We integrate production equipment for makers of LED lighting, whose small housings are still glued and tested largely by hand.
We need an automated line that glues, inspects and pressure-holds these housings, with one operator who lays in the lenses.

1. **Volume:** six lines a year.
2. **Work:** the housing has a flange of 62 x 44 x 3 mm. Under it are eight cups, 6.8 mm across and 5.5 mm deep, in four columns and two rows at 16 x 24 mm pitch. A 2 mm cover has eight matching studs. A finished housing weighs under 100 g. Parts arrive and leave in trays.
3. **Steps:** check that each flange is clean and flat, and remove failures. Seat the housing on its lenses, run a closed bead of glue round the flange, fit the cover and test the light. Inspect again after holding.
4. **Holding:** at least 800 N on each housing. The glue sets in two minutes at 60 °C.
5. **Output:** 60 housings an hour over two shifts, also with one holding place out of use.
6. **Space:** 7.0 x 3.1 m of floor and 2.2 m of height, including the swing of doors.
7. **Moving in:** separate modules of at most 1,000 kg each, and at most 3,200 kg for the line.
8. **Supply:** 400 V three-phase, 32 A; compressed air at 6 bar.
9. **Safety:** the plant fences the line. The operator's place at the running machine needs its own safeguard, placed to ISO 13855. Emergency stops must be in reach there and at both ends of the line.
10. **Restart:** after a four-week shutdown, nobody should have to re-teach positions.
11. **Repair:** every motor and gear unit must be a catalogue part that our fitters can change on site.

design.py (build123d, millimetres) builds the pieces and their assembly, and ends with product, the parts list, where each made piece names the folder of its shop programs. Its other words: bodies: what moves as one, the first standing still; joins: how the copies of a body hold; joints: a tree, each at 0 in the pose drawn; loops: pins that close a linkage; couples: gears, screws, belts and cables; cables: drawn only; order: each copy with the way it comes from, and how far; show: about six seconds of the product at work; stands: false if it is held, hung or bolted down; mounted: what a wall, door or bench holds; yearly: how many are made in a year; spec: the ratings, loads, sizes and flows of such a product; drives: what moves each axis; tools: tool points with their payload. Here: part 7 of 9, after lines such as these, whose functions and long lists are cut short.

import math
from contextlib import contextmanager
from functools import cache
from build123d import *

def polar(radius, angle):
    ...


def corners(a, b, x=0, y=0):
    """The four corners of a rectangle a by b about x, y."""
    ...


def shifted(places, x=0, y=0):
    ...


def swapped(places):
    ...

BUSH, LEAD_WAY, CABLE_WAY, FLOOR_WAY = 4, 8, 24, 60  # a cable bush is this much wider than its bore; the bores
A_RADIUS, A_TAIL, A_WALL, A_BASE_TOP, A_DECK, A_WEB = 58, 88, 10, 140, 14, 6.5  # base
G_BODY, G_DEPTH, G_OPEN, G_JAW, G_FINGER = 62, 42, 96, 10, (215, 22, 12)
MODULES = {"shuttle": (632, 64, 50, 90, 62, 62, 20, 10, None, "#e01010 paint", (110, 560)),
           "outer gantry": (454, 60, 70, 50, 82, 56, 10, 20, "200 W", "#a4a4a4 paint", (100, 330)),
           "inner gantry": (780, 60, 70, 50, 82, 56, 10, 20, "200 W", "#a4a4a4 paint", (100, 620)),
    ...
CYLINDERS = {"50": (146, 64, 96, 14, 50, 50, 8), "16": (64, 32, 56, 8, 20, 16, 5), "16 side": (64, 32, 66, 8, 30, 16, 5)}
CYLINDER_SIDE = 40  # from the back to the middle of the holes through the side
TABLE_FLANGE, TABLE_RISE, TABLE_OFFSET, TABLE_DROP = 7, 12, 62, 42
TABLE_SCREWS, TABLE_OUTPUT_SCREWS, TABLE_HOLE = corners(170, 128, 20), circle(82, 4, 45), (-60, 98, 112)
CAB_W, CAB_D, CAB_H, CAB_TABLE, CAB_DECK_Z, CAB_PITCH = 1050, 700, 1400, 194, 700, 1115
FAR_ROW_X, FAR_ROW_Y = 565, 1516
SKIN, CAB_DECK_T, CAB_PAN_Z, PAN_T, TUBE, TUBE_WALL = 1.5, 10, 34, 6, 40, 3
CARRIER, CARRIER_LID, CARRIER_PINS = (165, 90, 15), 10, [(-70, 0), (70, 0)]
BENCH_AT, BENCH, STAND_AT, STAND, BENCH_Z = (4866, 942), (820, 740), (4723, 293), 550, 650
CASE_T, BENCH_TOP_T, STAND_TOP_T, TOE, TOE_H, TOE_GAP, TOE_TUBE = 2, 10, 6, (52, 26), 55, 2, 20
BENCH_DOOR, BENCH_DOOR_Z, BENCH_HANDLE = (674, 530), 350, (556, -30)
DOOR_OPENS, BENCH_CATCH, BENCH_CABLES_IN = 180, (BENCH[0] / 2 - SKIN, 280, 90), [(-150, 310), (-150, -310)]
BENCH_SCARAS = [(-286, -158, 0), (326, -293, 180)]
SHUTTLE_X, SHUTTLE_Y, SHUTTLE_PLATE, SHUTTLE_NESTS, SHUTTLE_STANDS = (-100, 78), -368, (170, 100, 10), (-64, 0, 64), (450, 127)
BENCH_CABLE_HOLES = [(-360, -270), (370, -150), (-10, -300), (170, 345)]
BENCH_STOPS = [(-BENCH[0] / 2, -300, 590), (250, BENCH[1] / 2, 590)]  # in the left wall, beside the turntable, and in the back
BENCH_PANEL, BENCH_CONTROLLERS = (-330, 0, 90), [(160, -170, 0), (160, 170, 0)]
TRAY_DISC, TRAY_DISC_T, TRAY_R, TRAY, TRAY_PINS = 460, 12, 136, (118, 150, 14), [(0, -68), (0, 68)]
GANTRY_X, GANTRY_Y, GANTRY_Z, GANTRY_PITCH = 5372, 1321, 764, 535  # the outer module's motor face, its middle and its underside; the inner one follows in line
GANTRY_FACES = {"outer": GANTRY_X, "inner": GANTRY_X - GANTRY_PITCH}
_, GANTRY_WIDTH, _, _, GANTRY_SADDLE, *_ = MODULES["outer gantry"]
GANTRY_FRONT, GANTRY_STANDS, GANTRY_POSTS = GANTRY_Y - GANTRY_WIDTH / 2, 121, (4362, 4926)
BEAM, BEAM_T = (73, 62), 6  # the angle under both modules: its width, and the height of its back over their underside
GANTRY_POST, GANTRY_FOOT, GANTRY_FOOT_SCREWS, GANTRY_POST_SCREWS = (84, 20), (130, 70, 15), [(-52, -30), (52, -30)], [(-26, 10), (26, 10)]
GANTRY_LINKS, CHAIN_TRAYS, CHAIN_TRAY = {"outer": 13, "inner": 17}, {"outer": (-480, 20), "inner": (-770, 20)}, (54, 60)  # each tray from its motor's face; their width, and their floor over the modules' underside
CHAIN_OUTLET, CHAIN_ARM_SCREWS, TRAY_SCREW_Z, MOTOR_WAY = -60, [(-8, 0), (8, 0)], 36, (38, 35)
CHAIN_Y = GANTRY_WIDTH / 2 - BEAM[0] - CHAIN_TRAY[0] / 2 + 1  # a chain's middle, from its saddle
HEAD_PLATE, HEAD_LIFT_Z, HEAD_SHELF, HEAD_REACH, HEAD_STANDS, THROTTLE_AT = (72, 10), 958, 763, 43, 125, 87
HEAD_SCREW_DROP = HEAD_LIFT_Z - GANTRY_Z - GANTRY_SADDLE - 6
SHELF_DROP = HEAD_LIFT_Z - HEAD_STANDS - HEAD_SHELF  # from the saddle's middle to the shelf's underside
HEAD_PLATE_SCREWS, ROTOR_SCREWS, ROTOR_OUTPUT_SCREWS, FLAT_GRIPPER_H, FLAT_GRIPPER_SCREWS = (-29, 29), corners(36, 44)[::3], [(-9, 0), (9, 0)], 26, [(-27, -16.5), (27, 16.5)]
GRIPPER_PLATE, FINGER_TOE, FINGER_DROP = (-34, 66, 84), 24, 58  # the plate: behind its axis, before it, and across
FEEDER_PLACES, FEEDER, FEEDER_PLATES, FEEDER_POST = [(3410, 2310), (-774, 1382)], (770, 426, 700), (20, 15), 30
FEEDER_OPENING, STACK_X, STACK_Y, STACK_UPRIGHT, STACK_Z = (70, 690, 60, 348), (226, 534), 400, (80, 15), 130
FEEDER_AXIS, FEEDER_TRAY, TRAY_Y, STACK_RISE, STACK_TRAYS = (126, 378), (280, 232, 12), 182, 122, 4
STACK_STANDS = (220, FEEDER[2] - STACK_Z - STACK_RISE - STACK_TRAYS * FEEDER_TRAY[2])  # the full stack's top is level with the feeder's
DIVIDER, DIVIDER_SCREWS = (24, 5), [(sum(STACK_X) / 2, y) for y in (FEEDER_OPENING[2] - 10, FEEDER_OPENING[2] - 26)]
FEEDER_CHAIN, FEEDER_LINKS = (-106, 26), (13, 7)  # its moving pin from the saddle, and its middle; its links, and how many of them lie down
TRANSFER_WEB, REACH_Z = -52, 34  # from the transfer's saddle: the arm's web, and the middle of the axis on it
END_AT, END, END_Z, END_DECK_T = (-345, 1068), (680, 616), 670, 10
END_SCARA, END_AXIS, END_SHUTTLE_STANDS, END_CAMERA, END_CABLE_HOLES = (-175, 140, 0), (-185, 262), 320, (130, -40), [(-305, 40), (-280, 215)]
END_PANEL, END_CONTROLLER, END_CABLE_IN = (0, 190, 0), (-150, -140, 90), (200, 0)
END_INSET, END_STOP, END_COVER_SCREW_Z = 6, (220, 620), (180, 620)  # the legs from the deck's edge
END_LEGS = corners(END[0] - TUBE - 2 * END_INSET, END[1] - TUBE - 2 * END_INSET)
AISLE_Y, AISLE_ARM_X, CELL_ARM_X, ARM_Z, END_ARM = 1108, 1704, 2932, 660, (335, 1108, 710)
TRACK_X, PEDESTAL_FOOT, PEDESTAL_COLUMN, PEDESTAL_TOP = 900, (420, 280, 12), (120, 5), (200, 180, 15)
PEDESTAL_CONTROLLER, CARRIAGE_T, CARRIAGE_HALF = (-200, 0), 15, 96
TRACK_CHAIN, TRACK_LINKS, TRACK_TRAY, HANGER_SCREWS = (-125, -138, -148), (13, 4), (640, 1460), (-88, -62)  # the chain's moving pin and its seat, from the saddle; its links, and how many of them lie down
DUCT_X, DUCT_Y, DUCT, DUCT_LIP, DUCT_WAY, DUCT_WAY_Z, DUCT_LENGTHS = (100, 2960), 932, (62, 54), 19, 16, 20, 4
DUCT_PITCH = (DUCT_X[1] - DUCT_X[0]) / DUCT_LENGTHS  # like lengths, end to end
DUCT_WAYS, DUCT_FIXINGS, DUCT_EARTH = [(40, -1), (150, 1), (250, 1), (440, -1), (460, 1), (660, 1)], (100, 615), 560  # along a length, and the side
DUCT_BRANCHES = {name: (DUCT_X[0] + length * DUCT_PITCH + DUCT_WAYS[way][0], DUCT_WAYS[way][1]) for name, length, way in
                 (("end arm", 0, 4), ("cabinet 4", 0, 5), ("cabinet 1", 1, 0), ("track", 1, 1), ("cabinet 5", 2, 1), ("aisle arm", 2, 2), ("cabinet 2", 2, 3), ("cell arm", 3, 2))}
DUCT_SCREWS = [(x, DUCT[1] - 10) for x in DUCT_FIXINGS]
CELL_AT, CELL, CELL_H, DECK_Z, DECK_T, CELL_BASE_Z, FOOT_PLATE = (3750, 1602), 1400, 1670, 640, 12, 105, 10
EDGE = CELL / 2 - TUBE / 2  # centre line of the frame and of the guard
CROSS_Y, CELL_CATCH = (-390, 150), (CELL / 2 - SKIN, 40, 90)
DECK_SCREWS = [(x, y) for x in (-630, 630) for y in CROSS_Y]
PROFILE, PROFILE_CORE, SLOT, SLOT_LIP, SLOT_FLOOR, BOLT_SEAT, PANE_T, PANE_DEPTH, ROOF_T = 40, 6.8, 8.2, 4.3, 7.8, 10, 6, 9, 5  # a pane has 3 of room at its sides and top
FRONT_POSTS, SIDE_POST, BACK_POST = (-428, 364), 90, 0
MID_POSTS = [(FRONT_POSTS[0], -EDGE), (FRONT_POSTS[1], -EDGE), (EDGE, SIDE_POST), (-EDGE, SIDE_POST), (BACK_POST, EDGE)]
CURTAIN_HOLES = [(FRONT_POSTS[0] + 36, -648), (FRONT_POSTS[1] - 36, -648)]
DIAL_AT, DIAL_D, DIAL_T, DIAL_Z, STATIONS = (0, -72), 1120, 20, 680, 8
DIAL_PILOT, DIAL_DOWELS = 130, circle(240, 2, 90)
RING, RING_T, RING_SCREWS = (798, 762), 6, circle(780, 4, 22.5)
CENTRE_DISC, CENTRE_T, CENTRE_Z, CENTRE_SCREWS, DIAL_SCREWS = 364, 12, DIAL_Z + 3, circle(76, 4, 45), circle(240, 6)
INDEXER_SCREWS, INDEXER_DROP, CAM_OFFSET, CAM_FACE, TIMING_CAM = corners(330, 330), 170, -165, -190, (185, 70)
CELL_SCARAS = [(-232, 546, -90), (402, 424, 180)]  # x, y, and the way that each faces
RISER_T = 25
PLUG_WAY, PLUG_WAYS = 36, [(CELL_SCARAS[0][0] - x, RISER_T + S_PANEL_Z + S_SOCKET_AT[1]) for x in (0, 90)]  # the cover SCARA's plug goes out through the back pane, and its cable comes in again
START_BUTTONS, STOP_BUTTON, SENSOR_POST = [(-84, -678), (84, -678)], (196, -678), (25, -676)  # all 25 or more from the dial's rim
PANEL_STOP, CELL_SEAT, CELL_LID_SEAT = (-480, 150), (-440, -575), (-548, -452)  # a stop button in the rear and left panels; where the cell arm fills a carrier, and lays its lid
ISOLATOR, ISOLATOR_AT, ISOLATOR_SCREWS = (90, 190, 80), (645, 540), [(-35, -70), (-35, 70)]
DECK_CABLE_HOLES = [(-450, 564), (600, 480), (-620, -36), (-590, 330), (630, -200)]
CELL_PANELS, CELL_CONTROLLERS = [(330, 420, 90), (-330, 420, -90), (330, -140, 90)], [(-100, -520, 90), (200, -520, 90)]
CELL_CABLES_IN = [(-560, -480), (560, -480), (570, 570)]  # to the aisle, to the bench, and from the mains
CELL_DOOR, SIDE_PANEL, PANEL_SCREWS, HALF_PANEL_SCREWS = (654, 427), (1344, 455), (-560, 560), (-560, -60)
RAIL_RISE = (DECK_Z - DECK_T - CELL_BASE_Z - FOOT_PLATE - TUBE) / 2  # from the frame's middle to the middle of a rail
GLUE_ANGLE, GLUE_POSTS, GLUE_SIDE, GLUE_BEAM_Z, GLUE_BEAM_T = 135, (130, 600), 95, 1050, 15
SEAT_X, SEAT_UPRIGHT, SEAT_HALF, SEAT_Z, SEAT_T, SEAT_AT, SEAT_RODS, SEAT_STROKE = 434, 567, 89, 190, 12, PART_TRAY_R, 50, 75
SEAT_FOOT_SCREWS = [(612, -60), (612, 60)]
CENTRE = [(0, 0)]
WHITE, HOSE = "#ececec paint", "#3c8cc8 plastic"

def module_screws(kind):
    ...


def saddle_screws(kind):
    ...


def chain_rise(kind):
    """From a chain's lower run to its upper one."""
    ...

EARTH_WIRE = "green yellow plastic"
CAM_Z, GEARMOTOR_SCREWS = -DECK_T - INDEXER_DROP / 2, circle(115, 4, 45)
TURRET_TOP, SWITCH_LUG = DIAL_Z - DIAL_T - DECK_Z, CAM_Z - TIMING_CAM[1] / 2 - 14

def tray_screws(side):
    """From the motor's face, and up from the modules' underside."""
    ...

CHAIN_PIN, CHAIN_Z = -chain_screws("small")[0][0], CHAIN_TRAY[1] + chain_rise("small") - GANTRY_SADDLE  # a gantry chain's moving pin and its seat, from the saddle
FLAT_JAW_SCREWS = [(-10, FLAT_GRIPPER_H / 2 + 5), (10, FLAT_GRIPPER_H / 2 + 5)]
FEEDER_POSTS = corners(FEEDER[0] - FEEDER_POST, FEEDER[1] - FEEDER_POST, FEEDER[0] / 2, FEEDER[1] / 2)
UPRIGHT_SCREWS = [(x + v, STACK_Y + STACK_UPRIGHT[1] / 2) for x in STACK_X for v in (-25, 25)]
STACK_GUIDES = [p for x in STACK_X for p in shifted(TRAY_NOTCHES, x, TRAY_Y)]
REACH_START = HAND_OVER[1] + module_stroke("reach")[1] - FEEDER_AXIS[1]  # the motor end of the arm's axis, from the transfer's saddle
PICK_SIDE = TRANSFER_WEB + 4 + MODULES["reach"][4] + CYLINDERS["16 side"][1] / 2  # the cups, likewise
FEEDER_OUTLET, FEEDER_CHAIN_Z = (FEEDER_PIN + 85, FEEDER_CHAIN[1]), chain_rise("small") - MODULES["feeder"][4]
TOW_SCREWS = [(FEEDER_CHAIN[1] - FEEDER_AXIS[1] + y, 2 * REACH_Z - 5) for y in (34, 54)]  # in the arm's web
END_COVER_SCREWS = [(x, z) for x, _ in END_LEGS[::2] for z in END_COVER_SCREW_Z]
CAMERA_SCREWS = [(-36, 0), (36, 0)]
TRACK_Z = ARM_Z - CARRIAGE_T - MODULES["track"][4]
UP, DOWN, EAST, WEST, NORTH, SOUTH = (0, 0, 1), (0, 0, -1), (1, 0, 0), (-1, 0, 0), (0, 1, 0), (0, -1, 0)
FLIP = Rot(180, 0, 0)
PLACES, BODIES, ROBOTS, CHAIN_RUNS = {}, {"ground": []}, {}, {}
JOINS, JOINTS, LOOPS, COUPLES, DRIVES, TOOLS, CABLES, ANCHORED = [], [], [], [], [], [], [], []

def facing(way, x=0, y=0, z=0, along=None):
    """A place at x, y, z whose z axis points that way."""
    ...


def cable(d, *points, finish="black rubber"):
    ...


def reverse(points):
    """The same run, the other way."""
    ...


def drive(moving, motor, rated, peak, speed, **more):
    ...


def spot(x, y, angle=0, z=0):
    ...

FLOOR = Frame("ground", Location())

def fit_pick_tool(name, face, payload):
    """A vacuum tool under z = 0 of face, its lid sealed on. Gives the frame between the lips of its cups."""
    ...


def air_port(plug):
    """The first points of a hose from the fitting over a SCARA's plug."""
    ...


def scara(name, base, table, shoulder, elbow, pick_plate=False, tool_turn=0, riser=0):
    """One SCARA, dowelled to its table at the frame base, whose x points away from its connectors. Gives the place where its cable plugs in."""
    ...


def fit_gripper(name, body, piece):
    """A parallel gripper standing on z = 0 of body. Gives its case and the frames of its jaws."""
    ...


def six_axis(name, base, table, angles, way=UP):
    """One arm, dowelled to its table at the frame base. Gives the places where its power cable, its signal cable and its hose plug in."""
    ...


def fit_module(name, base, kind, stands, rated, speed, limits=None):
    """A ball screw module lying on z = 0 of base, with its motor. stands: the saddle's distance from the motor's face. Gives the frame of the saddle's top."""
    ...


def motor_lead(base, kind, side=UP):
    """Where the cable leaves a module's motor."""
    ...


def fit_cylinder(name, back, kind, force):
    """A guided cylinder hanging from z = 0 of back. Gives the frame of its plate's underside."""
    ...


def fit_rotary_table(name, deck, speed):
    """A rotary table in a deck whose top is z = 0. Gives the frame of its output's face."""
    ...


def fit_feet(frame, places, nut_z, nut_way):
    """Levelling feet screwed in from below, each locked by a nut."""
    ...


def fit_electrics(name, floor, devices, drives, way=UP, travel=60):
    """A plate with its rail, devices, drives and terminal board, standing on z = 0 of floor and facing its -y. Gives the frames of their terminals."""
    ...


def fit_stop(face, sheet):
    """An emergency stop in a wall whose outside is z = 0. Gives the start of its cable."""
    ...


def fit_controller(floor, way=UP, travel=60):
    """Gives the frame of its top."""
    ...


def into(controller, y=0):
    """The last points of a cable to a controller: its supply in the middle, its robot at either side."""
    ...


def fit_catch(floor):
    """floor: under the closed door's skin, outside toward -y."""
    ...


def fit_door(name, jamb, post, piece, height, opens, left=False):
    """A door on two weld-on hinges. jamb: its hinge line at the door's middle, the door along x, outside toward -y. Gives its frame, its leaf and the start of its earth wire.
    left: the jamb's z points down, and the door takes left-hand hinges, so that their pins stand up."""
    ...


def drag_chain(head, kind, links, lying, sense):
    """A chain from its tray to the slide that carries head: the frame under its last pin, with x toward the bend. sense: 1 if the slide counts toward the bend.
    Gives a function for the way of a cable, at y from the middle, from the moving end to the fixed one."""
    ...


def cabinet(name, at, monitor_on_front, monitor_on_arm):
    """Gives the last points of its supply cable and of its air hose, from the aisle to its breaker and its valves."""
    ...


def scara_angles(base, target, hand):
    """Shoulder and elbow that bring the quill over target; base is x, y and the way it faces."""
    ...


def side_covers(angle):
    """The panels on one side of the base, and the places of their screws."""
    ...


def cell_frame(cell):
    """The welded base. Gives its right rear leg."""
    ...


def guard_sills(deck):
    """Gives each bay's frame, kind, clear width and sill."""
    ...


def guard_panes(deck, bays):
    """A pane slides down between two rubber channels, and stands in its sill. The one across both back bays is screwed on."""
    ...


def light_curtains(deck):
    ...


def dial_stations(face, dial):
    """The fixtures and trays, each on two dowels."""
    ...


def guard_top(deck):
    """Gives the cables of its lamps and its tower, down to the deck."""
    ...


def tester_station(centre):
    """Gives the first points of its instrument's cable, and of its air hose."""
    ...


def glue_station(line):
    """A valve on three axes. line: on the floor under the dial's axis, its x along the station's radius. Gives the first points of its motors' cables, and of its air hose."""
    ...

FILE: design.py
def seating_press(centre):
    with centre.group("seating press"):
        foot = centre.put("Press foot")
        upright = centre.put("Press upright", facing(EAST, SEAT_UPRIGHT), weld=foot)
        centre.put("Press gusset", facing(SOUTH, SEAT_UPRIGHT + SEAT_T), EAST, weld=[foot, upright])
        top = centre.at(Pos(0, 0, SEAT_Z))
        plate = top.put("Press top", weld=upright)
        axis = top.at(Pos(SEAT_AT, 0))
        axis.put_all("Guide bush", [Pos(0, y) for y in (-SEAT_RODS, SEAT_RODS)], press=plate)
        ram = axis.slide("seating press", DOWN, 0, (0, SEAT_STROKE))
        pair = axis.lay("Seating cylinder"), ram.lay("Seating piston")
        axis.step(pair)
        ram.put("Seating pad", Pos(0, 0, -48), DOWN)
        ram.put_all("Guide rod", [Pos(0, y, -48) for y in (-SEAT_RODS, SEAT_RODS)])
        drive(ram, pair, 240, 240, 200)
    centre.screws(6, 20, SEAT_FOOT_SCREWS, SEAT_T)
    return axis


BRANCHES = [*[f"cabinet {k + 1}" for k in range(5)], "end station", "end arm", "cell arm", "aisle arm", "bench", "left SCARA", "right SCARA", "cover SCARA", "load SCARA", "glue drive", "feeder drive"]


def dial_cell():
    """Gives its frame, the first points of each branch's cable, the last points of a stop button's, its two servo drives and its valves."""
    cell = FLOOR.at(Pos(*CELL_AT))
    deck, pan = cell.at(Pos(0, 0, DECK_Z)), cell.at(Pos(0, 0, CELL_BASE_Z + FOOT_PLATE + TUBE + PAN_T))
    centre = deck.at(Pos(*DIAL_AT))
    dial = centre.hinge("dial", 0, (-360, 360))
    cam = centre.at(facing(EAST, 0, CAM_OFFSET, CAM_Z)).hinge("dial cam")
    with cell.group("dial cell"):
        leg = cell_frame(cell)
        middle = CELL_BASE_Z + FOOT_PLATE + TUBE / 2 + RAIL_RISE
        fit_catch(pan.at(spot(*CELL_CATCH)))
        leaf, door, door_earth = fit_door("cell door", cell.at(spot(CELL / 2, EDGE - TUBE / 2, 90, middle) * Rot(0, 180, 0)), leg, "Cell door", CELL_DOOR[1], DOOR_OPENS, left=True)
        leaf.put("Door handle", facing(SOUTH, CELL_DOOR[0] - 40, 0, 60), SOUTH, snap=door)
        fit_feet(cell, corners(2 * EDGE, 2 * EDGE), CELL_BASE_Z - 8, DOWN)
        power = fit_electrics("cell power", pan.at(spot(*CELL_PANELS[0])), ["Main switch", "Breaker", "Power supply", "Safety relay", "Contactor", "Contactor", "Motor breaker"], ["Inverter", "Servo drive"], UP, 500)
        logic = fit_electrics("cell logic", pan.at(spot(*CELL_PANELS[1])), ["PLC", "Remote IO", "Valve terminal"], ["Servo drive"], UP, 500)
        branch = fit_electrics("cell branch", pan.at(spot(*CELL_PANELS[2])), ["Branch breaker"] * len(BRANCHES), [], UP, 500)
        controllers = [fit_controller(pan.at(spot(*at)), travel=520) for at in CELL_CONTROLLERS]
        with deck.group("cell deck", UP, 300):
            plate = deck.put("Cell deck")
            deck.bushes(CABLE_WAY, DECK_CABLE_HOLES, plate)
            deck.bushes(LEAD_WAY, CURTAIN_HOLES, plate)
            with centre.group("indexer", DOWN):
                case, turret, shaft = centre.lay("Indexer"), dial.lay("Indexer turret"), cam.lay("Indexer cam")
                centre.step([case, turret, shaft])
                dwell = centre.at(Pos(TIMING_CAM[0], CAM_OFFSET, SWITCH_LUG) * FLIP)
                dwell.put("Dwell switch")
                mount = centre.at(facing(EAST, CAM_FACE, CAM_OFFSET, CAM_Z))
                motor = mount.lay("Gearmotor"), mount.on(cam).lay("Gearmotor shaft")
                mount.step(motor, DOWN)
                for side in (-1, 1):
                    mount.screws_up(8, 25, [p for p in GEARMOTOR_SCREWS if p[0] * side > 0], -10, way=[(0, 0, -27), (side * 300, 0, 0)])
            centre.screws(10, 35, INDEXER_SCREWS, kind="Sunk screw")
            places = corners(2 * EDGE, 2 * EDGE) + MID_POSTS
            deck.put_all("Guard post", [Pos(*p) for p in places])
            deck.screws_up(8, 30, places, -DECK_T, "Sunk screw")
            line = FLOOR.at(spot(CELL_AT[0] + DIAL_AT[0], CELL_AT[1] + DIAL_AT[1], GLUE_ANGLE))
            line.put("Outer glue post", Pos(GLUE_POSTS[1], GLUE_SIDE, DECK_Z))
            line.screws_up(8, 30, [(GLUE_POSTS[1], GLUE_SIDE)], DECK_Z - DECK_T, "Sunk screw")
            deck.put_all("Start button", [Pos(*p) for p in START_BUTTONS], snap=plate)
            deck.put("Stop button", Pos(*STOP_BUTTON), snap=plate)
            deck.put("Presence sensor", Pos(*SENSOR_POST))
        deck.screws(6, 25, DECK_SCREWS, kind="Sunk screw")
        JOINS.append([motor[1], shaft, "clamp"])
        COUPLES.append({"follows": cam.body, "drive": dial.body, "ratio": STATIONS, "between": [shaft, turret], "unit": True})  # the mean ratio: the cam indexes in 270 degrees and locks the dial for 90
        drive(dial, motor, 300, 600, 52, brake=True)

        face = dial.at(Pos(0, 0, DIAL_Z - DECK_Z))
        dial.put_all("Short dowel", [Pos(*p, TURRET_TOP - 10) for p in DIAL_DOWELS], press=turret)
        disc = face.put("Dial")
        face.screws(10, 35, DIAL_SCREWS, kind="Sunk screw")
        face.put("Dial ring")
        face.screws(5, 16, RING_SCREWS, RING_T, "Sunk screw")
        dial_stations(face, disc)
        hub = centre.at(Pos(0, 0, CENTRE_Z - DECK_Z))
        hub.put("Centre disc")
        hub.screws(6, 25, CENTRE_SCREWS, CENTRE_T, "Sunk screw")
        tester_lead, probe_hose = tester_station(centre)
        *glue_leads, glue_hose = glue_station(line)
        ram = seating_press(centre)
        bays = guard_sills(deck)
        plugs = [scara("cover SCARA", deck.at(spot(*CELL_SCARAS[0], RISER_T)), plate, *scara_angles(CELL_SCARAS[0], (-301, 322), 1), True, -10, RISER_T),
                 scara("load SCARA", deck.at(spot(*CELL_SCARAS[1])), plate, *scara_angles(CELL_SCARAS[1], (180, 455), 1), True, 80)]
        deck.put_all("Locating pin", [Pos(*p) for p in shifted(CARRIER_PINS, *CELL_SEAT)], press=plate)
        guard_panes(deck, bays)
        light_curtains(deck)
        lamps, stops = guard_top(deck), []
        for angle in range(0, 360, 90):
            side = cell.at(Rot(0, 0, angle) * facing(SOUTH, 0, -CELL / 2, middle))
            for panel, places in side_covers(angle).items():
                sheet = side.put(panel)
                side.screws(5, 8, [(x, v * RAIL_RISE) for x in places for v in (-1, 1)], SKIN, "Button screw")
                if panel == "Cell panel":
                    stops.append(fit_stop(side.at(Pos(*PANEL_STOP, SKIN)), sheet))
        isolator = cell.at(facing(NORTH, ISOLATOR_AT[0], CELL / 2, ISOLATOR_AT[1], along=WEST))
        isolator.rivet_nuts(5, ISOLATOR_SCREWS, leg)
        isolator.put("Isolator")
        isolator.screws(5, 16, ISOLATOR_SCREWS, 6)

    # mains: isolator, main switch, contactors, branch breakers
    x, y = CELL_CABLES_IN[2]
    main, relay, (first, second) = power["Main switch"], power["Safety relay"], power["rail"][4:6]
    cable(18, cell.via(490, 850, 9, (1, -0.6, 0)), isolator.via(-20, -420, 30, NORTH), isolator.via(-20, -ISOLATOR[1] / 2, 30, NORTH))
    cable(18, isolator.via(20, -ISOLATOR[1] / 2, 30, SOUTH), isolator.via(20, -420, 30, SOUTH), cell.via(x + 28, y + 86, 40, (-0.4, -1, 0)), cell.via(x, y + 18, 120, UP), cell.via(x, y + 18, 180, UP),
          cell.via(x, 400, 520, (0, -1, 0.3)), main.via(0, 100, 50, (-0.3, 0, -1)), main.via(0, 45, 0, SOUTH))
    cable(12, main.via(20, -45, 0, SOUTH), relay.via(-40, -80, 10, EAST), first.via(-10, -45, 0, NORTH))
    cable(12, second.via(0, 45, 10, NORTH), main.via(0, 80, -10, WEST), branch["rail"][-1].via(50, 80, 10, WEST), branch["rail"][-1].via(0, 45, 10, SOUTH))
    cable(7, power["Motor breaker"].via(0, -45, 0, SOUTH), power["Motor breaker"].via(-200, -98, 30, WEST), power["Inverter"][0].via(0, 80, -70, SOUTH))
    cable(7, power["Power supply"].via(0, 45, 0, NORTH), cell.via(300, 400, 590, WEST), cell.via(-300, 540, 590, WEST), logic["PLC"].via(0, 45, 0, SOUTH))
    branches = {load: [breaker.via(0, -45, 0, SOUTH), breaker.via(0, -120, 30, (0, -1, 0.4))] for load, breaker in zip(BRANCHES, branch["rail"])}
    cable(7, *branches["feeder drive"], cell.via(520, 240, 420, NORTH), power["Servo drive"][0].via(0, 80, -40, SOUTH))
    cable(7, *branches["glue drive"], cell.via(330, 150, 330, WEST), cell.via(-330, 150, 330, WEST), cell.via(-540, 340, 420, NORTH), logic["Servo drive"][0].via(0, 80, -40, SOUTH))
    for name, top in zip(("cover SCARA", "load SCARA"), controllers):
        cable(8, *branches[name], cell.via(400, -420, 470, (-0.6, -1, 0.3)), top.via(0, 0, 50, (0, 0.6, -1)), top.via(0, 0, -14, DOWN))

    # robots and stations
    hole = lambda k, dx=0, dy=0: [deck.via(DECK_CABLE_HOLES[k][0] + dx, DECK_CABLE_HOLES[k][1] + dy, z, DOWN) for z in (6, -16)]
    valves, inputs = logic["Valve terminal"], logic["Remote IO"]
    x, z = PLUG_WAYS[1]
    cable(12, plugs[0].via(0, 0, 0, UP), deck.via(x + 45, 762, z, WEST), deck.via(x, 716, z, SOUTH), deck.via(x, 660, z, SOUTH), deck.via(x - 66, 575, z - 14, (-1, -0.5, -0.4)), *hole(0, -3),
          cell.via(-380, 560, 585, EAST), cell.via(-290, 550, 585, EAST), cell.via(-130, 400, 380, SOUTH), cell.via(-130, -250, 330, SOUTH), cell.via(-160, -440, 470, (0, -1, 0.4)), controllers[0].via(0, 60, 0, DOWN))
    cable(12, plugs[1].via(0, 0, 0, UP), *hole(1, 3), cell.via(580, 100, 480, SOUTH), cell.via(400, -470, 500, (-1, -0.5, 0)), controllers[1].via(0, -60, 0, DOWN))
    for k, lead in enumerate(glue_leads):
        cable(6, *lead, *hole(3, *polar(7, 200 + 60 * k)), cell.via(-570, 440, 420, (0, 0.6, -1)), logic["Servo drive"][0].via(0, 40 * k - 40, 0, DOWN))
    cable(4, *glue_hose, *hole(3, 7, 2), cell.via(-500, 380, 410, EAST), valves.via(-20, -45, 0, NORTH), finish=HOSE)
    cable(6, ram.via(18, 0, 90, EAST), deck.via(630, -180, 140, DOWN), *hole(4), cell.via(600, -160, 540, (-0.4, 1, -0.6)), cell.via(400, 120, 400, WEST), cell.via(-340, 120, 400, WEST), cell.via(-420, 280, 405, NORTH), valves.via(20, -45, 0, NORTH), finish=HOSE)
    cable(5, *tester_lead, *hole(2, 5), cell.via(-560, 160, 560, (0.6, 1, 0)), inputs.via(0, 80, 20, (0, -1, -0.6)), inputs.via(0, 45, 0, SOUTH))
    cable(4, *probe_hose, *hole(2, -6), cell.via(-560, 200, 420, (0.5, 1, -0.5)), valves.via(0, -45, 0, NORTH), finish=HOSE)
    sensor_lead = [deck.via(SENSOR_POST[0], SENSOR_POST[1] + 8, 10, NORTH), deck.via(-40, -590, 4, WEST), deck.via(-460, -200, 4, NORTH), deck.via(-560, DECK_CABLE_HOLES[2][1], 10, WEST), *hole(2, 0, 7)]
    dwell_lead = [dwell.via(0, 0, 34, UP), cell.via(100, -100, 420, (-1, 1, 0)), cell.via(-340, 130, 420, WEST)]
    for lead in [*lamps, sensor_lead, dwell_lead]:
        cable(4, *lead, cell.via(-560, 200, 550, (0.6, 1, 0)), inputs.via(12, 80, 20, (0, -1, -0.6)), inputs.via(12, 45, 0, SOUTH))
    cable(8, mount.via(0, -100, -235, SOUTH), cell.via(-380, -200, 300, (0.3, 1, -0.6)), cell.via(300, 140, 200, EAST), cell.via(540, 200, 270, NORTH), power["Inverter"][0].via(0, 0, 0, DOWN))
    to_valves = [cell.via(-300, 430, 598, (-1, -0.3, 0)), valves.via(10, 45, 0, SOUTH)]
    cable(4, *air_port(plugs[0]), deck.via(-268, 690, 113, WEST), deck.via(-420, 600, 80, (-1, -1, -1)), *hole(0, 4, 7), cell.via(-410, 470, 590, (0.3, -1, 0)), to_valves[-1], finish=HOSE)
    cable(4, *air_port(plugs[1]), deck.via(575, 480, 70, (1, 0.4, -1)), *hole(1, -4, 7), cell.via(540, 490, 590, WEST), *to_valves, finish=HOSE)

    # stop circuit
    to_relay = [relay.via(0, -85, 50, (0, 0.3, -1)), relay.via(0, -45, 0, NORTH)]
    from_front = [cell.via(520, -300, 500, NORTH), cell.via(520, 250, 410, NORTH), *to_relay]
    for x, y in START_BUTTONS + [STOP_BUTTON]:
        cable(4, deck.via(x, y, -DECK_T - 34, DOWN), deck.via(x, y, -DECK_T - TUBE - 4, DOWN), cell.via(x + 60, -620, 530, EAST), *from_front)
    for (x, y), post, inward in zip(CURTAIN_HOLES, FRONT_POSTS, (1, -1)):
        cable(4, deck.via(post + inward * (PROFILE / 2 + 4), -CELL / 2, 30, NORTH), deck.via(x, y, 6, DOWN), deck.via(x, y, -30, DOWN), cell.via(x + 60, -600, 530, EAST), *from_front)
    cable(4, stops[0], cell.via(500, 560, 430, (0, -1, -0.4)), *to_relay)
    cable(4, stops[1], cell.via(-590, 380, 480, SOUTH), cell.via(-340, 140, 430, EAST), cell.via(440, 140, 430, EAST), *from_front[1:])
    cable(4, door_earth, cell.via(600, 400, 400, SOUTH), cell.via(420, 200, 416, WEST), power["earth"], finish=EARTH_WIRE)
    return cell, branches, from_front, power["Servo drive"][0], logic["Servo drive"][0], valves


def gantry_head(name, saddle):
    """saddle: the top of its module's saddle, its +y toward the front. Gives the first points of its motor's cable and of its two hoses."""
    saddle.put("Saddle plate")
    saddle.screws(5, 16, saddle_screws("outer gantry"), 6)
    saddle.put("Chain arm")
    saddle.screws(4, 10, CHAIN_ARM_SCREWS, 12 + CASE_T)
    lift = saddle.at(facing(NORTH, 0, 34 + HEAD_PLATE[1], HEAD_LIFT_Z - GANTRY_Z - GANTRY_SADDLE, along=DOWN))
    with lift.group(name):
        lift.put("Head plate")
        slider = fit_module(name + " lift", lift, "head", HEAD_STANDS, 170, 300)
        lift.screws_up(5, 16, module_screws("head"), -HEAD_PLATE[1], "Sunk screw")
        slider.put("Head bracket")
        slider.screws(5, 16, saddle_screws("head"), 8)
        shelf = slider.at(facing(WEST, SHELF_DROP - 10, 0, HEAD_REACH, along=SOUTH))
        turn = shelf.hinge(name + " turn", 0, (-90, 90))
        pair = shelf.lay("Turn cylinder"), turn.lay("Turn cylinder shaft")
        shelf.step(pair, [(0, 0, 16), (0, 70, 0)])
        shelf.screws(5, 40, ROTOR_SCREWS, 30)
        shelf.put("Turn throttle", Pos(0, THROTTLE_AT - HEAD_REACH))
        drive(turn, pair, 1.2, 1.2, 360)
        hand = turn.at(facing(DOWN, z=-14, along=NORTH))
        hand.put("Gripper plate")
        hand.screws(4, 16, ROTOR_OUTPUT_SCREWS, 7)
        case, jaws = fit_gripper(name, hand.at(Pos(0, 0, 12)), "Flat gripper")
        hand.screws(4, 25, FLAT_GRIPPER_SCREWS, 28)
        for jaw in jaws:
            side = jaw.at(facing(EAST, G_OPEN / 2))
            side.put("Short finger")
            side.screws(4, 12, FLAT_JAW_SCREWS, 6, "Sunk screw")
    lift.screws(5, 20, [(HEAD_SCREW_DROP, y) for y in HEAD_PLATE_SCREWS])
    ROBOTS[name] = hand.at(Pos(0, 0, 12 + FINGER_DROP))
    TOOLS.append({"on": case, "at": ROBOTS[name].point(), "payload_kg": 0.5})
    return ([motor_lead(lift, "head", DOWN), saddle.via(-30, -20, 150, (-0.4, -0.6, -1)), saddle.via(-44, CHAIN_Y - 8, CHAIN_Z + 36, DOWN)],
            [shelf.via(12, 0, 46, UP), saddle.via(-52, 104, 10, (-0.3, -1, 0.6)), saddle.via(-54, -30, CHAIN_Z + 8, SOUTH)],
            [hand.via(0, -G_DEPTH / 2, 24, SOUTH), shelf.via(-64, 0, -10, UP), saddle.via(-46, 84, 0, (0, -1, 1)), saddle.via(-44, -28, CHAIN_Z + 8, SOUTH)])


def gantry():
    """Two like modules in line, each with its motor, head, chain and tray. Gives the first points of each one's two cables and two hoses."""
    front = FLOOR.at(Pos(0, GANTRY_FRONT, GANTRY_Z))
    feet, leads = [FLOOR.at(Pos(x, GANTRY_FRONT, z)) for x, z in zip(GANTRY_POSTS, (DECK_Z, BENCH_Z))], []
    through_bay = [(0, 0, 420), (1400, 0, 0)]
    with front.group("gantry", through_bay):
        beam = front.put("Gantry beam", Pos(GANTRY_X, 0))
        for x, foot, piece in zip(GANTRY_POSTS, feet, ("Cell gantry post", "Bench gantry post")):
            foot.put(piece, facing(SOUTH, z=GANTRY_FOOT[2]), DOWN)
            front.screws(8, 30, shifted(GANTRY_POST_SCREWS, x), kind="Sunk screw")
            foot.put("Gantry foot", way=DOWN)
            foot.screws_up(8, 30, GANTRY_POST_SCREWS, kind="Sunk screw")
        for (side, face), piece in zip(GANTRY_FACES.items(), ("Short chain tray", "Chain tray")):
            kind, base, back = side + " gantry", front.at(spot(face, GANTRY_WIDTH / 2, 180)), front.at(Pos(face, BEAM[0]))
            saddle = fit_module(kind, base, kind, GANTRY_STANDS, 170, 1000)
            base.screws_up(5, 12, module_screws(kind), -BEAM_T)
            tray = back.put(piece, way=NORTH)
            back.at(facing(NORTH, along=UP)).screws(5, 8, swapped(tray_screws(side)), CASE_T, "Button screw")
            outlet = base.at(Pos(-CHAIN_OUTLET, CHAIN_Y, CHAIN_TRAY[1]))
            outlet.bushes(CABLE_WAY, CENTRE, tray)
            lead_way = back.at(facing(NORTH, MOTOR_WAY[0], 0, MOTOR_WAY[1], along=UP))
            if side == "inner":
                lead_way.bushes(LEAD_WAY, CENTRE, beam)
            starts = gantry_head(side + " head", saddle)
            lane = drag_chain(saddle.at(Pos(CHAIN_PIN, CHAIN_Y, CHAIN_Z)), "small", GANTRY_LINKS[side], 1, 1)
            leads.append([[lead_way.via(0, 0, GANTRY_WIDTH - BEAM[0], UP), lead_way.via(0, 0, 12, UP), lead_way.via(-40, 0, 42, WEST)],
                          *[[*start, *lane(y), outlet.via(70, y, 8, WEST), outlet.via(24, y / 2, 26, WEST), outlet.via(0, y / 2, 2, DOWN), outlet.via(0, y / 2, -40, DOWN)] for start, y in zip(starts, (-11, 0, 11))]])
    for foot in feet:
        foot.screws(8, 25, GANTRY_FOOT_SCREWS, GANTRY_FOOT[2], way=[(0, 0, 480), through_bay[1]])
    return leads


def corner_feet(frame, length, width):
    inset = 2 * CASE_T + TOE_TUBE
    names = frame.put_all("Corner foot", [Pos(*p) for p in corners(length - inset, width - inset)])
    ANCHORED.extend(names)
    return names


def transfer_bench():
    """Gives its frame, the terminals of its electrics, its controllers and the starts of its stop buttons' cables."""
    bench = FLOOR.at(Pos(*BENCH_AT))
    top, pan = bench.at(Pos(0, 0, BENCH_Z)), bench.at(Pos(0, 0, TOE_H + TOE_GAP + PAN_T))
    hole = lambda k, dy=0: [top.via(BENCH_CABLE_HOLES[k][0], BENCH_CABLE_HOLES[k][1] + dy, z, DOWN) for z in (6, -14)]
    with bench.group("bench", EAST):
        feet = corner_feet(bench, *BENCH)
        wall = bench.put("Bench wall", weld=feet[:2])
        floor = pan.put("Bench floor", Pos(0, 0, -PAN_T), EAST, 830, weld=wall)
        pan.bushes(FLOOR_WAY, BENCH_CABLES_IN, floor)
        frame = bench.put("Bench door frame", facing(EAST, BENCH[0] / 2), EAST, weld=[wall, *feet[2:]])
        plate = top.put("Bench top", weld=[wall, frame])
        top.bushes(CABLE_WAY, BENCH_CABLE_HOLES, plate)
        stops = [fit_stop(bench.at(facing(way, *at)), wall) for way, at in zip((WEST, NORTH), BENCH_STOPS)]
        with bench.through((900, 0, 0), 40):
            ends = fit_electrics("bench", pan.at(spot(*BENCH_PANEL)), ["Breaker", "Power supply", "Remote IO", "Valve terminal"], ["Servo drive", "Servo drive"], UP, 40)
            controllers = [fit_controller(pan.at(spot(*at)), travel=40) for at in BENCH_CONTROLLERS]
        fit_catch(pan.at(spot(*BENCH_CATCH)))
        for k, (x, stands) in enumerate(zip(SHUTTLE_X, SHUTTLE_STANDS)):
            base = top.at(spot(x, SHUTTLE_Y, 90))
            saddle = fit_module(f"shuttle {k + 1}", base, "shuttle", stands, 170, 500)
            base.screws_up(5, 16, module_screws("shuttle"), -BENCH_TOP_T, way=[(0, 0, -90), (0, -700, 0)])
            saddle.put("Shuttle plate", Rot(0, 0, 180 * k))
            saddle.screws(5, 16, saddle_screws("shuttle"), SHUTTLE_PLATE[2], "Sunk screw")
            cable(6, base.via(30, (2 * k - 1) * 32, 20, (0, 2 * k - 1, 0)), *hole(2, 10 * k - 5), ends["Servo drive"][0].via(0, 30 * k, 0, DOWN))
        leaf, door, door_earth = fit_door("bench door", bench.at(spot(BENCH[0] / 2, -BENCH_DOOR[0] / 2 - 2, 90, BENCH_DOOR_Z)), frame, "Bench door", BENCH_DOOR[1], DOOR_OPENS)
        leaf.put("Door handle", facing(SOUTH, BENCH_HANDLE[0], 0, BENCH_HANDLE[1]), SOUTH, snap=door)
        plugs = [scara("left SCARA", top.at(spot(*BENCH_SCARAS[0])), plate, *scara_angles(BENCH_SCARAS[0], (-82, -242), 1)),
                 scara("right SCARA", top.at(spot(*BENCH_SCARAS[1])), plate, *scara_angles(BENCH_SCARAS[1], (118, -215), 1))]
    cable(4, door_earth, bench.via(200, -310, 400, WEST), bench.via(-150, -250, 380, WEST), ends["earth"], finish=EARTH_WIRE)
    cable(4, *air_port(plugs[0]), top.via(-470, -208, 85, SOUTH), top.via(-425, -262, 70, EAST), *hole(0, 8), bench.via(-300, -100, 540, (0.2, 1, -0.3)), ends["Valve terminal"].via(-10, 45, 0, SOUTH), finish=HOSE)
    cable(4, *air_port(plugs[1]), top.via(497, -230, 85, NORTH), top.via(440, -158, 65, WEST), *hole(1, -8), bench.via(200, -80, 560, WEST), ends["Valve terminal"].via(10, 45, 0, SOUTH), finish=HOSE)
    cable(12, plugs[0].via(0, 0, 0, UP), top.via(-488, -210, 50, SOUTH), top.via(-430, -270, 55, EAST), *hole(0), bench.via(-200, -250, 520, EAST), controllers[0].via(0, 60, 0, DOWN))
    cable(12, plugs[1].via(0, 0, 0, UP), top.via(512, -230, 50, NORTH), top.via(440, -150, 50, WEST), *hole(1), bench.via(300, 0, 480, (-0.5, 1, 0)), controllers[1].via(0, -60, 0, DOWN))
    return bench, ends, controllers, stops


def turntable_stand():
    stand = FLOOR.at(Pos(*STAND_AT))
    with stand.group("turntable stand", SOUTH):
        feet = corner_feet(stand, STAND, STAND)
        first = stand.put("Stand wall", weld=[feet[0], feet[2], feet[3]])
        second = stand.put("Stand wall", Rot(0, 0, 180), weld=[first, feet[1]])
        stand.put("Stand top", Pos(0, 0, BENCH_Z), weld=[first, second])
        table = fit_rotary_table("tray table", stand.at(spot(0, 0, 90, BENCH_Z)), 180).at(Rot(0, 0, -90))
        disc = table.put("Tray disc")
        table.screws(6, 25, TABLE_OUTPUT_SCREWS, TRAY_DISC_T, "Sunk screw")
        table.put_all("Locating pin", [Pos(*p, TRAY_DISC_T) for x in (-TRAY_R, TRAY_R) for p in shifted(TRAY_PINS, x)], press=disc)
        table.put_all("Tray", [Pos(x, 0, TRAY_DISC_T) for x in (-TRAY_R, TRAY_R)], rests=disc)
    return stand

def tray_feeder(name, at):
    """Two stack lifts, and an arm that takes parts between the top tray and the hand-over nest, and trays from stack to stack. Gives the first points of its four motor cables, and of its air hose."""
    top, tails = at.at(Pos(0, 0, FEEDER[2])), []
    with at.group(name, NORTH):
        ANCHORED.append(at.put("Feeder base"))
        at.put_all("Feeder post", [Pos(*p, FEEDER_PLATES[0]) for p in FEEDER_POSTS])
        at.put_all("Stack guide", [Pos(*p, FEEDER_PLATES[0]) for p in STACK_GUIDES])
        at.screws_up(8, 40, FEEDER_POSTS + STACK_GUIDES, kind="Sunk screw")
        shelves = []
        for x, side, stands in zip(STACK_X, ("empty", "full"), STACK_STANDS):
            upright = at.at(facing(SOUTH, x, STACK_Y, FEEDER_PLATES[0], along=UP))
            lift = upright.at(Pos(STACK_Z - FEEDER_PLATES[0], 0))
            with at.group(f"{name} {side} stack"):
                upright.put("Stack upright")
                saddle = fit_module(f"{name} {side} lift", lift, "feeder", stands, 340, 250)
                lift.screws_up(5, 22, module_screws("feeder"), -STACK_UPRIGHT[1])
                shelves.append((saddle, saddle.put("Stack platform")))
                saddle.screws(5, 12, saddle_screws("feeder"), 4)
            tails.append([motor_lead(lift, "feeder"), at.via(x, 40, 64, SOUTH)])
        at.screws_up(8, 40, UPRIGHT_SCREWS, kind="Sunk screw")
        top_plate = top.put("Feeder top")
        top.screws(8, 30, FEEDER_POSTS + UPRIGHT_SCREWS[1:3], kind="Sunk screw")
        axis = top.at(Pos(*FEEDER_AXIS))
        with top.group(name + " transfer unit"):
            saddle = fit_module(name + " transfer", axis, "feeder", STACK_X[0] - FEEDER_AXIS[0] - PICK_SIDE, 340, 250)
            saddle.put("Transfer arm")
            saddle.screws(5, 12, saddle_screws("feeder"), 4)
            web = saddle.at(facing(EAST, TRANSFER_WEB + 4, REACH_START, REACH_Z, along=SOUTH))
            slider = fit_module(name + " reach", web, "reach", FEEDER_AXIS[1] + REACH_START - TRAY_Y, 85, 500)
            web.screws_up(5, 12, module_screws("reach"), -4)
            depth = CYLINDERS["16 side"][1]
            back = slider.at(facing(SOUTH, 0, -CYLINDER_SIDE, depth / 2))
            with slider.group(name + " pick head"):
                plate = fit_cylinder(name + " pick", back, "16 side", 100)
                fit_pick_tool(name, plate.at(Rot(0, 0, 90)), 1.1)
            slider.screws(5, 40, saddle_screws("reach"), depth)
        axis.screws_up(5, 22, module_screws("feeder"), -FEEDER_PLATES[1], way=[(0, 0, -24), (100, 0, 0), (0, 200, 0)])
        lift_saddle, under = shelves[1]
        for k in range(STACK_TRAYS):
            under = lift_saddle.put("Feeder tray", facing(EAST, STACK_RISE + k * FEEDER_TRAY[2], 0, STACK_Y - MODULES["feeder"][4] - TRAY_Y), EAST, 120, rests=under)
        top.put("Stack divider")
        top.screws(5, 16, DIVIDER_SCREWS, DIVIDER[1], "Sunk screw")
        top.bushes(DUCT_WAY, [FEEDER_OUTLET], top_plate)
        saddle.put("Tow bracket", way=WEST)
        saddle.at(facing(EAST, TRANSFER_WEB - CASE_T)).screws_up(4, 10, TOW_SCREWS)
        lane = drag_chain(saddle.at(spot(FEEDER_CHAIN[0], FEEDER_CHAIN[1] - FEEDER_AXIS[1], 180, FEEDER_CHAIN_Z)), "small", *FEEDER_LINKS, -1)
    down, outlet = [at.via(-25, 290, 660, DOWN), at.via(20, 220, 140, (1, -0.5, -0.6)), at.via(300, 40, 64, SOUTH)], top.at(Pos(*FEEDER_OUTLET))

    def by_chain(y):
        """Along the back of the arm, through the chain, and down in front of the stacks."""
        end = FEEDER_CHAIN[1] - FEEDER_AXIS[1] - y
        return [saddle.via(TRANSFER_WEB - 9, end + 30, 84 + y, SOUTH), saddle.via(TRANSFER_WEB - 9, end, 54, DOWN), *lane(y), outlet.via(-22, -y, 24, EAST), outlet.via(0, -y, 2, DOWN), outlet.via(0, -y, -580, DOWN),
                outlet.via(0, -y - 30, -636, SOUTH)]

    tails += [[motor_lead(axis, "feeder", SOUTH), axis.via(-120, -62, 21, (-1, -0.6, 0)), *down], [web.via(20, -22, 17, SOUTH), saddle.via(TRANSFER_WEB + 4, -70, 90, SOUTH), *by_chain(4)]]
    return tails, [back.via(0, 0, 0, UP), saddle.via(-20, -240, 140, (-1, -1, 0)), *by_chain(-4)]


def end_station():
    """Gives its frame, the terminals of its electrics, and the start of its stop button's cable."""
    table = FLOOR.at(Pos(*END_AT))
    deck, pan = table.at(Pos(0, 0, END_Z)), table.at(Pos(0, 0, CELL_BASE_Z + PAN_T))
    with table.group("end station", SOUTH):
        floor = table.put("End floor", Pos(0, 0, CELL_BASE_Z))
        legs = pan.put_all("End leg", [spot(*p, 180) for p in END_LEGS], weld=floor)
        wall = table.put("End wall", travel=620, weld=[floor, *legs])
        pan.bushes(FLOOR_WAY, [END_CABLE_IN], floor)
        plate = deck.put("End deck", weld=legs)
        deck.bushes(CABLE_WAY, END_CABLE_HOLES, plate)
        fit_feet(table, corners(END[0] - 150, END[1] - 150), CELL_BASE_Z - 8, DOWN)
        with table.through((0, -700, 0), 40):
            ends = fit_electrics("end station", pan.at(spot(*END_PANEL)), ["Breaker", "Power supply", "Remote IO", "Valve terminal"], ["Servo drive", "Servo drive"])
            controller = fit_controller(pan.at(spot(*END_CONTROLLER)))
        axis, from_front = deck.at(Pos(*END_AXIS)), [(0, 0, -120), (0, -700, 0)]
        saddle = fit_module("end shuttle", axis, "feeder", END_SHUTTLE_STANDS, 340, 250)
        axis.screws_up(5, 16, module_screws("feeder"), -END_DECK_T, way=from_front)
        seat_plate = saddle.put("End plate")
        saddle.screws(5, 16, saddle_screws("feeder"), SHUTTLE_PLATE[2], "Sunk screw")
        saddle.put_all("Locating pin", [Pos(*p, SHUTTLE_PLATE[2]) for p in CARRIER_PINS], press=seat_plate)
        deck.put("Camera", Pos(*END_CAMERA), travel=110)
        deck.screws_up(5, 16, shifted(CAMERA_SCREWS, *END_CAMERA), -END_DECK_T, way=from_front)
        plug = scara("end SCARA", deck.at(spot(*END_SCARA)), plate, *scara_angles(END_SCARA, (145, 145), 1))
        stop = fit_stop(table.at(facing(WEST, END_LEGS[0][0] - TUBE / 2 - CASE_T, *END_STOP)), wall)
        front = table.at(facing(SOUTH, y=END_LEGS[0][1] - TUBE / 2))
        for leg, places in zip(legs[::2], (END_COVER_SCREWS[:2], END_COVER_SCREWS[2:])):
            front.rivet_nuts(5, places, leg)
        front.put("End cover")
        front.screws(5, 8, END_COVER_SCREWS, CASE_T, "Button screw")
    hole = lambda k, dy=0: [deck.via(END_CABLE_HOLES[k][0], END_CABLE_HOLES[k][1] + dy, z, DOWN) for z in (6, -14)]
    cable(12, plug.via(0, 0, 0, UP), deck.via(-385, 90, 56, SOUTH), deck.via(-360, 44, 52, (1, -0.3, -0.3)), *hole(0), table.via(-260, -20, 520, (0.5, -0.6, -1)), controller.via(0, 60, 0, DOWN))
    cable(4, *air_port(plug), deck.via(-322, 100, 76, (0, -1, -0.4)), *hole(0, 9), table.via(-150, 110, 570, EAST), ends["Valve terminal"].via(10, 45, 0, SOUTH), finish=HOSE)
    cable(6, motor_lead(axis, "feeder", SOUTH), *hole(1), table.via(-270, 0, 400, (0.2, -0.3, -1)), ends["Servo drive"][0].via(0, 0, 0, DOWN))
    cable(8, ends["Breaker"].via(0, 45, 0, NORTH), table.via(-140, 0, 560, SOUTH), *into(controller))
    cable(5, deck.via(*END_CAMERA, -105, DOWN), table.via(80, 60, 545, (-1, 1, 0)), ends["Remote IO"].via(0, 45, 0, SOUTH))
    return table, ends, stop


def pedestal(name, at, piece, top, tray=False):
    """Gives its top plate."""
    with at.group(name):
        foot = at.put("Pedestal foot")
        ANCHORED.append(foot)
        tube = at.put(piece, Pos(0, 0, PEDESTAL_FOOT[2]), weld=foot)
        plate = at.put("Pedestal top", Pos(0, 0, top), weld=tube)
        if tray:
            FLOOR.put("Track tray", Pos(0, AISLE_Y, ARM_Z - CARRIAGE_T + TRACK_CHAIN[2] - chain_rise("large")), SOUTH, weld=tube)
    return plate


def floor_duct():
    """Gives the end of its earth wire, which goes on from length to length."""
    screws, earth, walls = [(-x, z) for x, z in DUCT_SCREWS], (-DUCT_EARTH, DUCT_WAY_Z), []
    for k in range(DUCT_LENGTHS):
        duct = FLOOR.at(Pos(DUCT_X[0] + k * DUCT_PITCH, DUCT_Y))
        wall = lambda x, side=1: duct.at(facing((0, side, 0), x, side * DUCT[0] / 2, along=(-side, 0, 0)))
        with duct.group(f"floor duct {k + 1}"):
            trough = duct.put("Floor duct")
            for x, side in DUCT_WAYS:
                wall(x, side).bushes(DUCT_WAY, [(0, DUCT_WAY_Z)], trough)
            wall(0).rivet_nuts(5, [*screws, earth], trough)
            duct.put("Duct lid")
            wall(0).screws(5, 8, screws, SKIN, "Button screw")
            wall(0).screws(5, 8, [earth], kind="Button screw")
        ANCHORED.append(trough)
        walls.append(wall(0).at(Pos(*earth, 3)))
    for first, second in zip(walls, walls[1:]):
        cable(4, first.via(0, 0, 0, WEST), first.via(-40, 14, 3, WEST), second.via(40, 14, 3, WEST), second.via(0, 0, 0, WEST), finish=EARTH_WIRE)
    return [walls[-1].via(-60, 4, 36, EAST), walls[-1].via(0, 0, 0, DOWN)]


def aisle():
    """Two arms on pedestals and one on a track. Gives their controllers, the last points of their hoses, and the start of the track motor's cable."""
    controllers, hoses = [], []
    for name, (x, y, z), turn, piece, roll in (("end arm", END_ARM, 180, "End column", -35), ("cell arm", (CELL_ARM_X, AISLE_Y, ARM_Z), 0, "Arm column", 35)):
        at = FLOOR.at(spot(x, y, turn) * Pos(-A_TAIL / 2, 0))
        top = pedestal(name + " pedestal", at, piece, z)
        controllers.append(fit_controller(at.at(Pos(*PEDESTAL_CONTROLLER, PEDESTAL_FOOT[2]))))
        power, signals, air = six_axis(name, at.at(Pos(A_TAIL / 2, 0, z)), top, (0, 0, 0, 0, 0, roll), [(0, 0, 10), (-700, 0, 0), (0, 0, 1500)])
        cable(13, power.via(0, 0, 0, UP), at.via(-70, -200, z + 20, (-1, 0, -0.4)), *into(controllers[-1], -60))
        cable(12, signals.via(0, 0, 0, UP), at.via(-90, -172, z + 45, WEST), at.via(-190, -60, z + 10, (-0.2, 1, -0.5)), *into(controllers[-1], 60))
        hoses.append([at.via(-120, -150, 200, (0.5, 0, 1)), air.via(30, -90, 60, NORTH), air.via(0, 0, 16, DOWN), air.via(0, 0, 0, DOWN)])
    track = FLOOR.at(Pos(TRACK_X, AISLE_Y, TRACK_Z))
    for k, station in enumerate(MODULES["track"][-1]):
        at = FLOOR.at(Pos(TRACK_X + station - 80, AISLE_Y))
        pedestal(f"track pedestal {k + 1}", at, "Track column", TRACK_Z, tray=k == 0)
    controllers.append(fit_controller(at.at(Pos(*PEDESTAL_CONTROLLER, PEDESTAL_FOOT[2]))))
    saddle = fit_module("track", track, "track", AISLE_ARM_X - A_TAIL / 2 - TRACK_X, 170, 500)
    track.screws_up(5, 22, module_screws("track"), -PEDESTAL_TOP[2])
    carriage = saddle.put("Track carriage")
    saddle.screws(5, 20, saddle_screws("track"), 9)
    saddle.put("Chain hanger", way=SOUTH)
    saddle.at(facing(SOUTH, y=-CARRIAGE_HALF)).screws(5, 12, [(x, CARRIAGE_T / 2) for x in HANGER_SCREWS], 3)
    x, y, z = TRACK_CHAIN
    lane = drag_chain(saddle.at(spot(x, y, 180, z)), "large", *TRACK_LINKS, -1)
    plugs, runs = six_axis("aisle arm", saddle.at(Pos(A_TAIL / 2, 0, CARRIAGE_T)), carriage, (0, 0, 0, 0, 0, 35)), []
    for plug, u, v in zip(plugs, (24, 0, 50), (0, 18, -16)):
        runs.append([plug.via(0, 0, 0, UP), plug.via(0, 0, 12, UP), saddle.via(u, -186, 0, DOWN), saddle.via(u, y - v - 8, z + 75, (0, 0.3, -1)), *lane(v), FLOOR.via(TRACK_TRAY[1] + 60, AISLE_Y + y - v, 275, EAST)])
    cable(13, *runs[0], FLOOR.via(1880, 1030, 410, EAST), *into(controllers[-1], -60))
    cable(12, *runs[1], FLOOR.via(1900, 1090, 440, (0.5, 1, 0)), *into(controllers[-1], 60))
    return controllers, [*hoses, [FLOOR.via(1760, 1000, 200, UP), *reverse(runs[2])]], motor_lead(track, "track", DOWN)


# ======== The line ========
cell, branches, to_relay, feeder_drive, track_drive, cell_valves = dial_cell()
bench, bench_ends, bench_controllers, bench_stops = transfer_bench()
gantry_leads = gantry()
stand = turntable_stand()
(cell_feeder, cell_hose), (end_feeder, end_hose) = [tray_feeder(name, FLOOR.at(Pos(*at))) for name, at in zip(("cell feeder", "end feeder"), FEEDER_PLACES)]
end_table, end_ends, end_stop = end_station()
duct_earth = floor_duct()
arm_controllers, arm_hoses, track_lead = aisle()
CABINET_PLACES = [spot(CAB_W / 2 + k * CAB_PITCH, CAB_D, 180) for k in range(3)] + [Pos(FAR_ROW_X + CAB_W / 2 + k * CAB_PITCH, FAR_ROW_Y) for k in range(2)]
cabinets = [cabinet(f"cabinet {k + 1}", FLOOR.at(place), k in (0, 1, 4), k in (0, 4)) for k, place in enumerate(CABINET_PLACES)]


# ======== Cables between the modules ========
LANES = [*BRANCHES[:9], "track", "air", "stop"]


def to_aisle(lane, end=None):
    """From the cell's base down to the floor, and along the duct to x = end."""
    (x, y), across, up = CELL_CABLES_IN[0], 9 * (LANES.index(lane) % 4) - 13.5, 11 + 9 * (LANES.index(lane) // 4)
    hole = x + up - 20, y + across
    run = [cell.via(x + 200, y + 130, 300, WEST), cell.via(*hole, 180, DOWN), cell.via(*hole, 100, DOWN), cell.via(x - 130, y - 70 + across, up, (-1, -1, 0))]
    return run + ([FLOOR.via(DUCT_X[1] + 10, DUCT_Y + across, up, WEST), FLOOR.via(end, DUCT_Y + across, up, WEST)] if end else [])


def out_of_duct(branch, lane=None, beside=3.5):
    """The same, and out through a branch's bush."""
    x, side = DUCT_BRANCHES[branch]
    return [*to_aisle(lane or branch, x + 70), *[FLOOR.via(x + beside, DUCT_Y + side * (DUCT[0] / 2 + out), DUCT_WAY_Z, (0, side, 0)) for out in (-12, 4)]]


def supply(load):
    """From a load's breaker to the left of the cell's base."""
    return [*branches[load], cell.via(430, -385, 260, (-0.3, -1, -0.6)), cell.via(300, -425, 215, WEST), cell.via(-200, -400, 240, WEST)]


def to_bench(k):
    """From the cell's base, over the floor and into the bench."""
    (x, y), (u, v), (dx, dy) = CELL_CABLES_IN[1], BENCH_CABLES_IN[0], polar(10, 60 * k)
    return [cell.via(x + dx, y + dy, 190, DOWN), cell.via(x + dx, y + dy, 100, DOWN), cell.via(x + 140, y + 40 + 9 * k, 5, (1, 0.4, 0)), bench.via(u - 70, v - 22 + 9 * k, 5, EAST), bench.via(u + dx, v + dy, 50, UP), bench.via(u + dx, v + dy, 80, UP)]


def into_end_station(k):
    x, y = shifted([polar(12, 45 * k)], *END_CABLE_IN)[0]
    return [end_table.via(x, y, z, UP) for z in (CELL_BASE_Z - 15, CELL_BASE_Z + 25)]


for k, (ends, _) in enumerate(cabinets):
    name = f"cabinet {k + 1}"
    way = out_of_duct(name) if name in DUCT_BRANCHES else [*to_aisle(name)[:3], cell.via(-600, -600, 5, SOUTH)]
    cable(8, *supply(name), *way, *([FLOOR.via(DUCT_BRANCHES[name][0] + 4, FAR_ROW_Y - 260, 4, NORTH)] if k == 4 else []), *ends)
for name, controller in zip(("end arm", "cell arm", "aisle arm"), arm_controllers):
    cable(8, *supply(name), *out_of_duct(name), FLOOR.via(DUCT_BRANCHES[name][0] + 4, 996, 60, UP), FLOOR.via(DUCT_BRANCHES[name][0] + 4, 996, 320, UP), *into(controller))
cable(7, track_drive.via(0, 30, 0, UP), cell.via(-560, 100, 300, SOUTH), *out_of_duct("track")[1:], FLOOR.via(TRACK_X, AISLE_Y, 160, (-0.4, 0, 1)), *reverse([track_lead]))
cable(4, *supply("cell arm")[1:], *to_aisle("cell arm"), *duct_earth, finish=EARTH_WIRE)
cable(8, *supply("end station"), *to_aisle("end station", DUCT_X[0] - 10), *into_end_station(7), end_table.via(60, 60, 540, (-1, 0.3, 0.4)), end_ends["Breaker"].via(-8, 45, 0, SOUTH))
cable(4, end_stop, end_table.via(0, 60, 580, (1, -0.4, -0.3)), *reverse([*to_aisle("stop", DUCT_X[0] - 10), *into_end_station(6)]), cell.via(300, -410, 400, EAST), *to_relay)
cable(8, *branches["bench"], *to_bench(0), bench.via(-130, 0, 500, (0, -1, 0.3)), bench_ends["Breaker"].via(-8, 100, 40, (-0.3, -0.3, -1)), bench_ends["Breaker"].via(-8, 45, 0, SOUTH))
for k, name in enumerate(("left SCARA", "right SCARA")):
    cable(8, *branches[name], *to_bench(k + 1), bench.via(-40, 200, 470, (1, -0.8, 0.5)), *into(bench_controllers[k]))
for k, start in enumerate(bench_stops):
    cable(4, start, bench.via(-120, 280, 500, (0, 0.3, -1)), *reverse(to_bench(k + 3)), *to_relay)
u, v = BENCH_CABLES_IN[1]
cable(7, stand.via(0, TABLE_OFFSET, BENCH_Z - TABLE_DROP - 100, DOWN), stand.via(0, 90, 120, DOWN), stand.via(0, 200, 5, NORTH), bench.via(u, v - 50, 5, NORTH), bench.via(u, v, 58, UP), bench.via(-110, -200, 150, (0, 1, 0.4)),
      bench_ends["Servo drive"][0].via(0, -40, 0, DOWN))


def into_bench(angle):
    """From behind the gantry down through the bench's top."""
    u, v = shifted([polar(7, angle)], *BENCH_CABLE_HOLES[3])[0]
    return [bench.via(u, v, BENCH_Z + 20, DOWN), bench.via(u, v, BENCH_Z - 20, DOWN), bench.via(0, 120, 540, (-1, -1, -0.2))]


for k, (side, leads) in enumerate(zip((1, -1), gantry_leads)):
    for n, lead in enumerate(leads):
        x, y = BENCH_CABLE_HOLES[3]
        way = [*lead, bench.via(x + side * 50, y + 80 + 7 * n, BENCH_Z + 66, (-side, -0.8, -0.2)), *into_bench(90 - side * (22 + 45 * n))]
        if n < 2:
            cable(6, *way, bench_ends["Servo drive"][1].via(0, 60 * k + 30 * n - 45, 0, DOWN))
        else:
            cable(4, *way, bench_ends["Valve terminal"].via(8 + 10 * k + 5 * n, 45, 0, SOUTH), finish=HOSE)


def into_cell(dx, dy):
    """From behind the cell up through its floor."""
    x, y = CELL_CABLES_IN[2]
    return [cell.via(x - 130, y + 40 + dx, 50, (1, -0.4, 0)), cell.via(x + dx, y + dy, 120, UP), cell.via(x + dx, y + dy, 180, UP)]


def to_cell_valves(port, z):
    return [cell.via(400, 675, z, WEST), cell.via(-450, 675, z, WEST), cell.via(-540, 520, z + 80, SOUTH), cell_valves.via(port, -85, 40, (0, 0.5, -1)), cell_valves.via(port, -45, 0, NORTH)]


for k, start in enumerate(cell_feeder):
    cable(6, *start, *into_cell(8 * k - 12, -14), feeder_drive.via(0, 30 * k - 45, 0, DOWN))
cable(4, *cell_hose, *into_cell(-20, 0), *to_cell_valves(-10, 300), finish=HOSE)
cable(4, *end_hose, *into_end_station(0), end_ends["Valve terminal"].via(0, -45, 0, NORTH), finish=HOSE)
for k, start in enumerate(end_feeder):
    cable(6, *start, *into_end_station(k + 1), end_table.via(60, -40, 210 + 30 * k, WEST), end_ends["Servo drive"][1].via(0, 30 * k - 45, 0, DOWN))


# ======== The air main ========
def air_branch(d, branch, *points):
    cable(d, *out_of_duct(branch, "air", -4)[-3:], *points, finish=HOSE)  # its tee is left off


cable(8, cell.via(450, 920, 4, SOUTH), cell.via(430, 690, 20, SOUTH), *into_cell(20, 0), *to_cell_valves(-30, 312), finish=HOSE)
cable(8, cell_valves.via(30, -45, 0, SOUTH), cell.via(-560, 100, 280, SOUTH), *to_aisle("air", DUCT_X[0] - 10)[1:], *into_end_station(5), end_table.via(130, 60, 530, (-1, 0.6, 0.6)), end_ends["Valve terminal"].via(-20, 45, 0, SOUTH), finish=HOSE)
cable(8, cell_valves.via(36, -45, 0, SOUTH), cell.via(-425, 270, 395, SOUTH), cell.via(-340, 130, 388, EAST), cell.via(400, 130, 388, EAST), cell.via(560, -100, 330, SOUTH), *to_bench(5), bench.via(-140, 120, 480, (0, -1, 0.6)),
      bench_ends["Valve terminal"].via(-30, 45, 0, SOUTH), finish=HOSE)
for k in (0, 1, 3):
    air_branch(6, f"cabinet {k + 1}", *cabinets[k][1])
cable(6, *to_aisle("air")[1:3], cell.via(-592, -600, 4, SOUTH), *cabinets[2][1], finish=HOSE)
air_branch(6, "cabinet 5", FLOOR.via(DUCT_BRANCHES["cabinet 5"][0] - 4, FAR_ROW_Y - 260, 4, NORTH), *cabinets[4][1])
air_branch(4, "end arm", *[FLOOR.via(END_ARM[0] + 150, y, 24, NORTH) for y in (1020, 1200)], *arm_hoses[0])
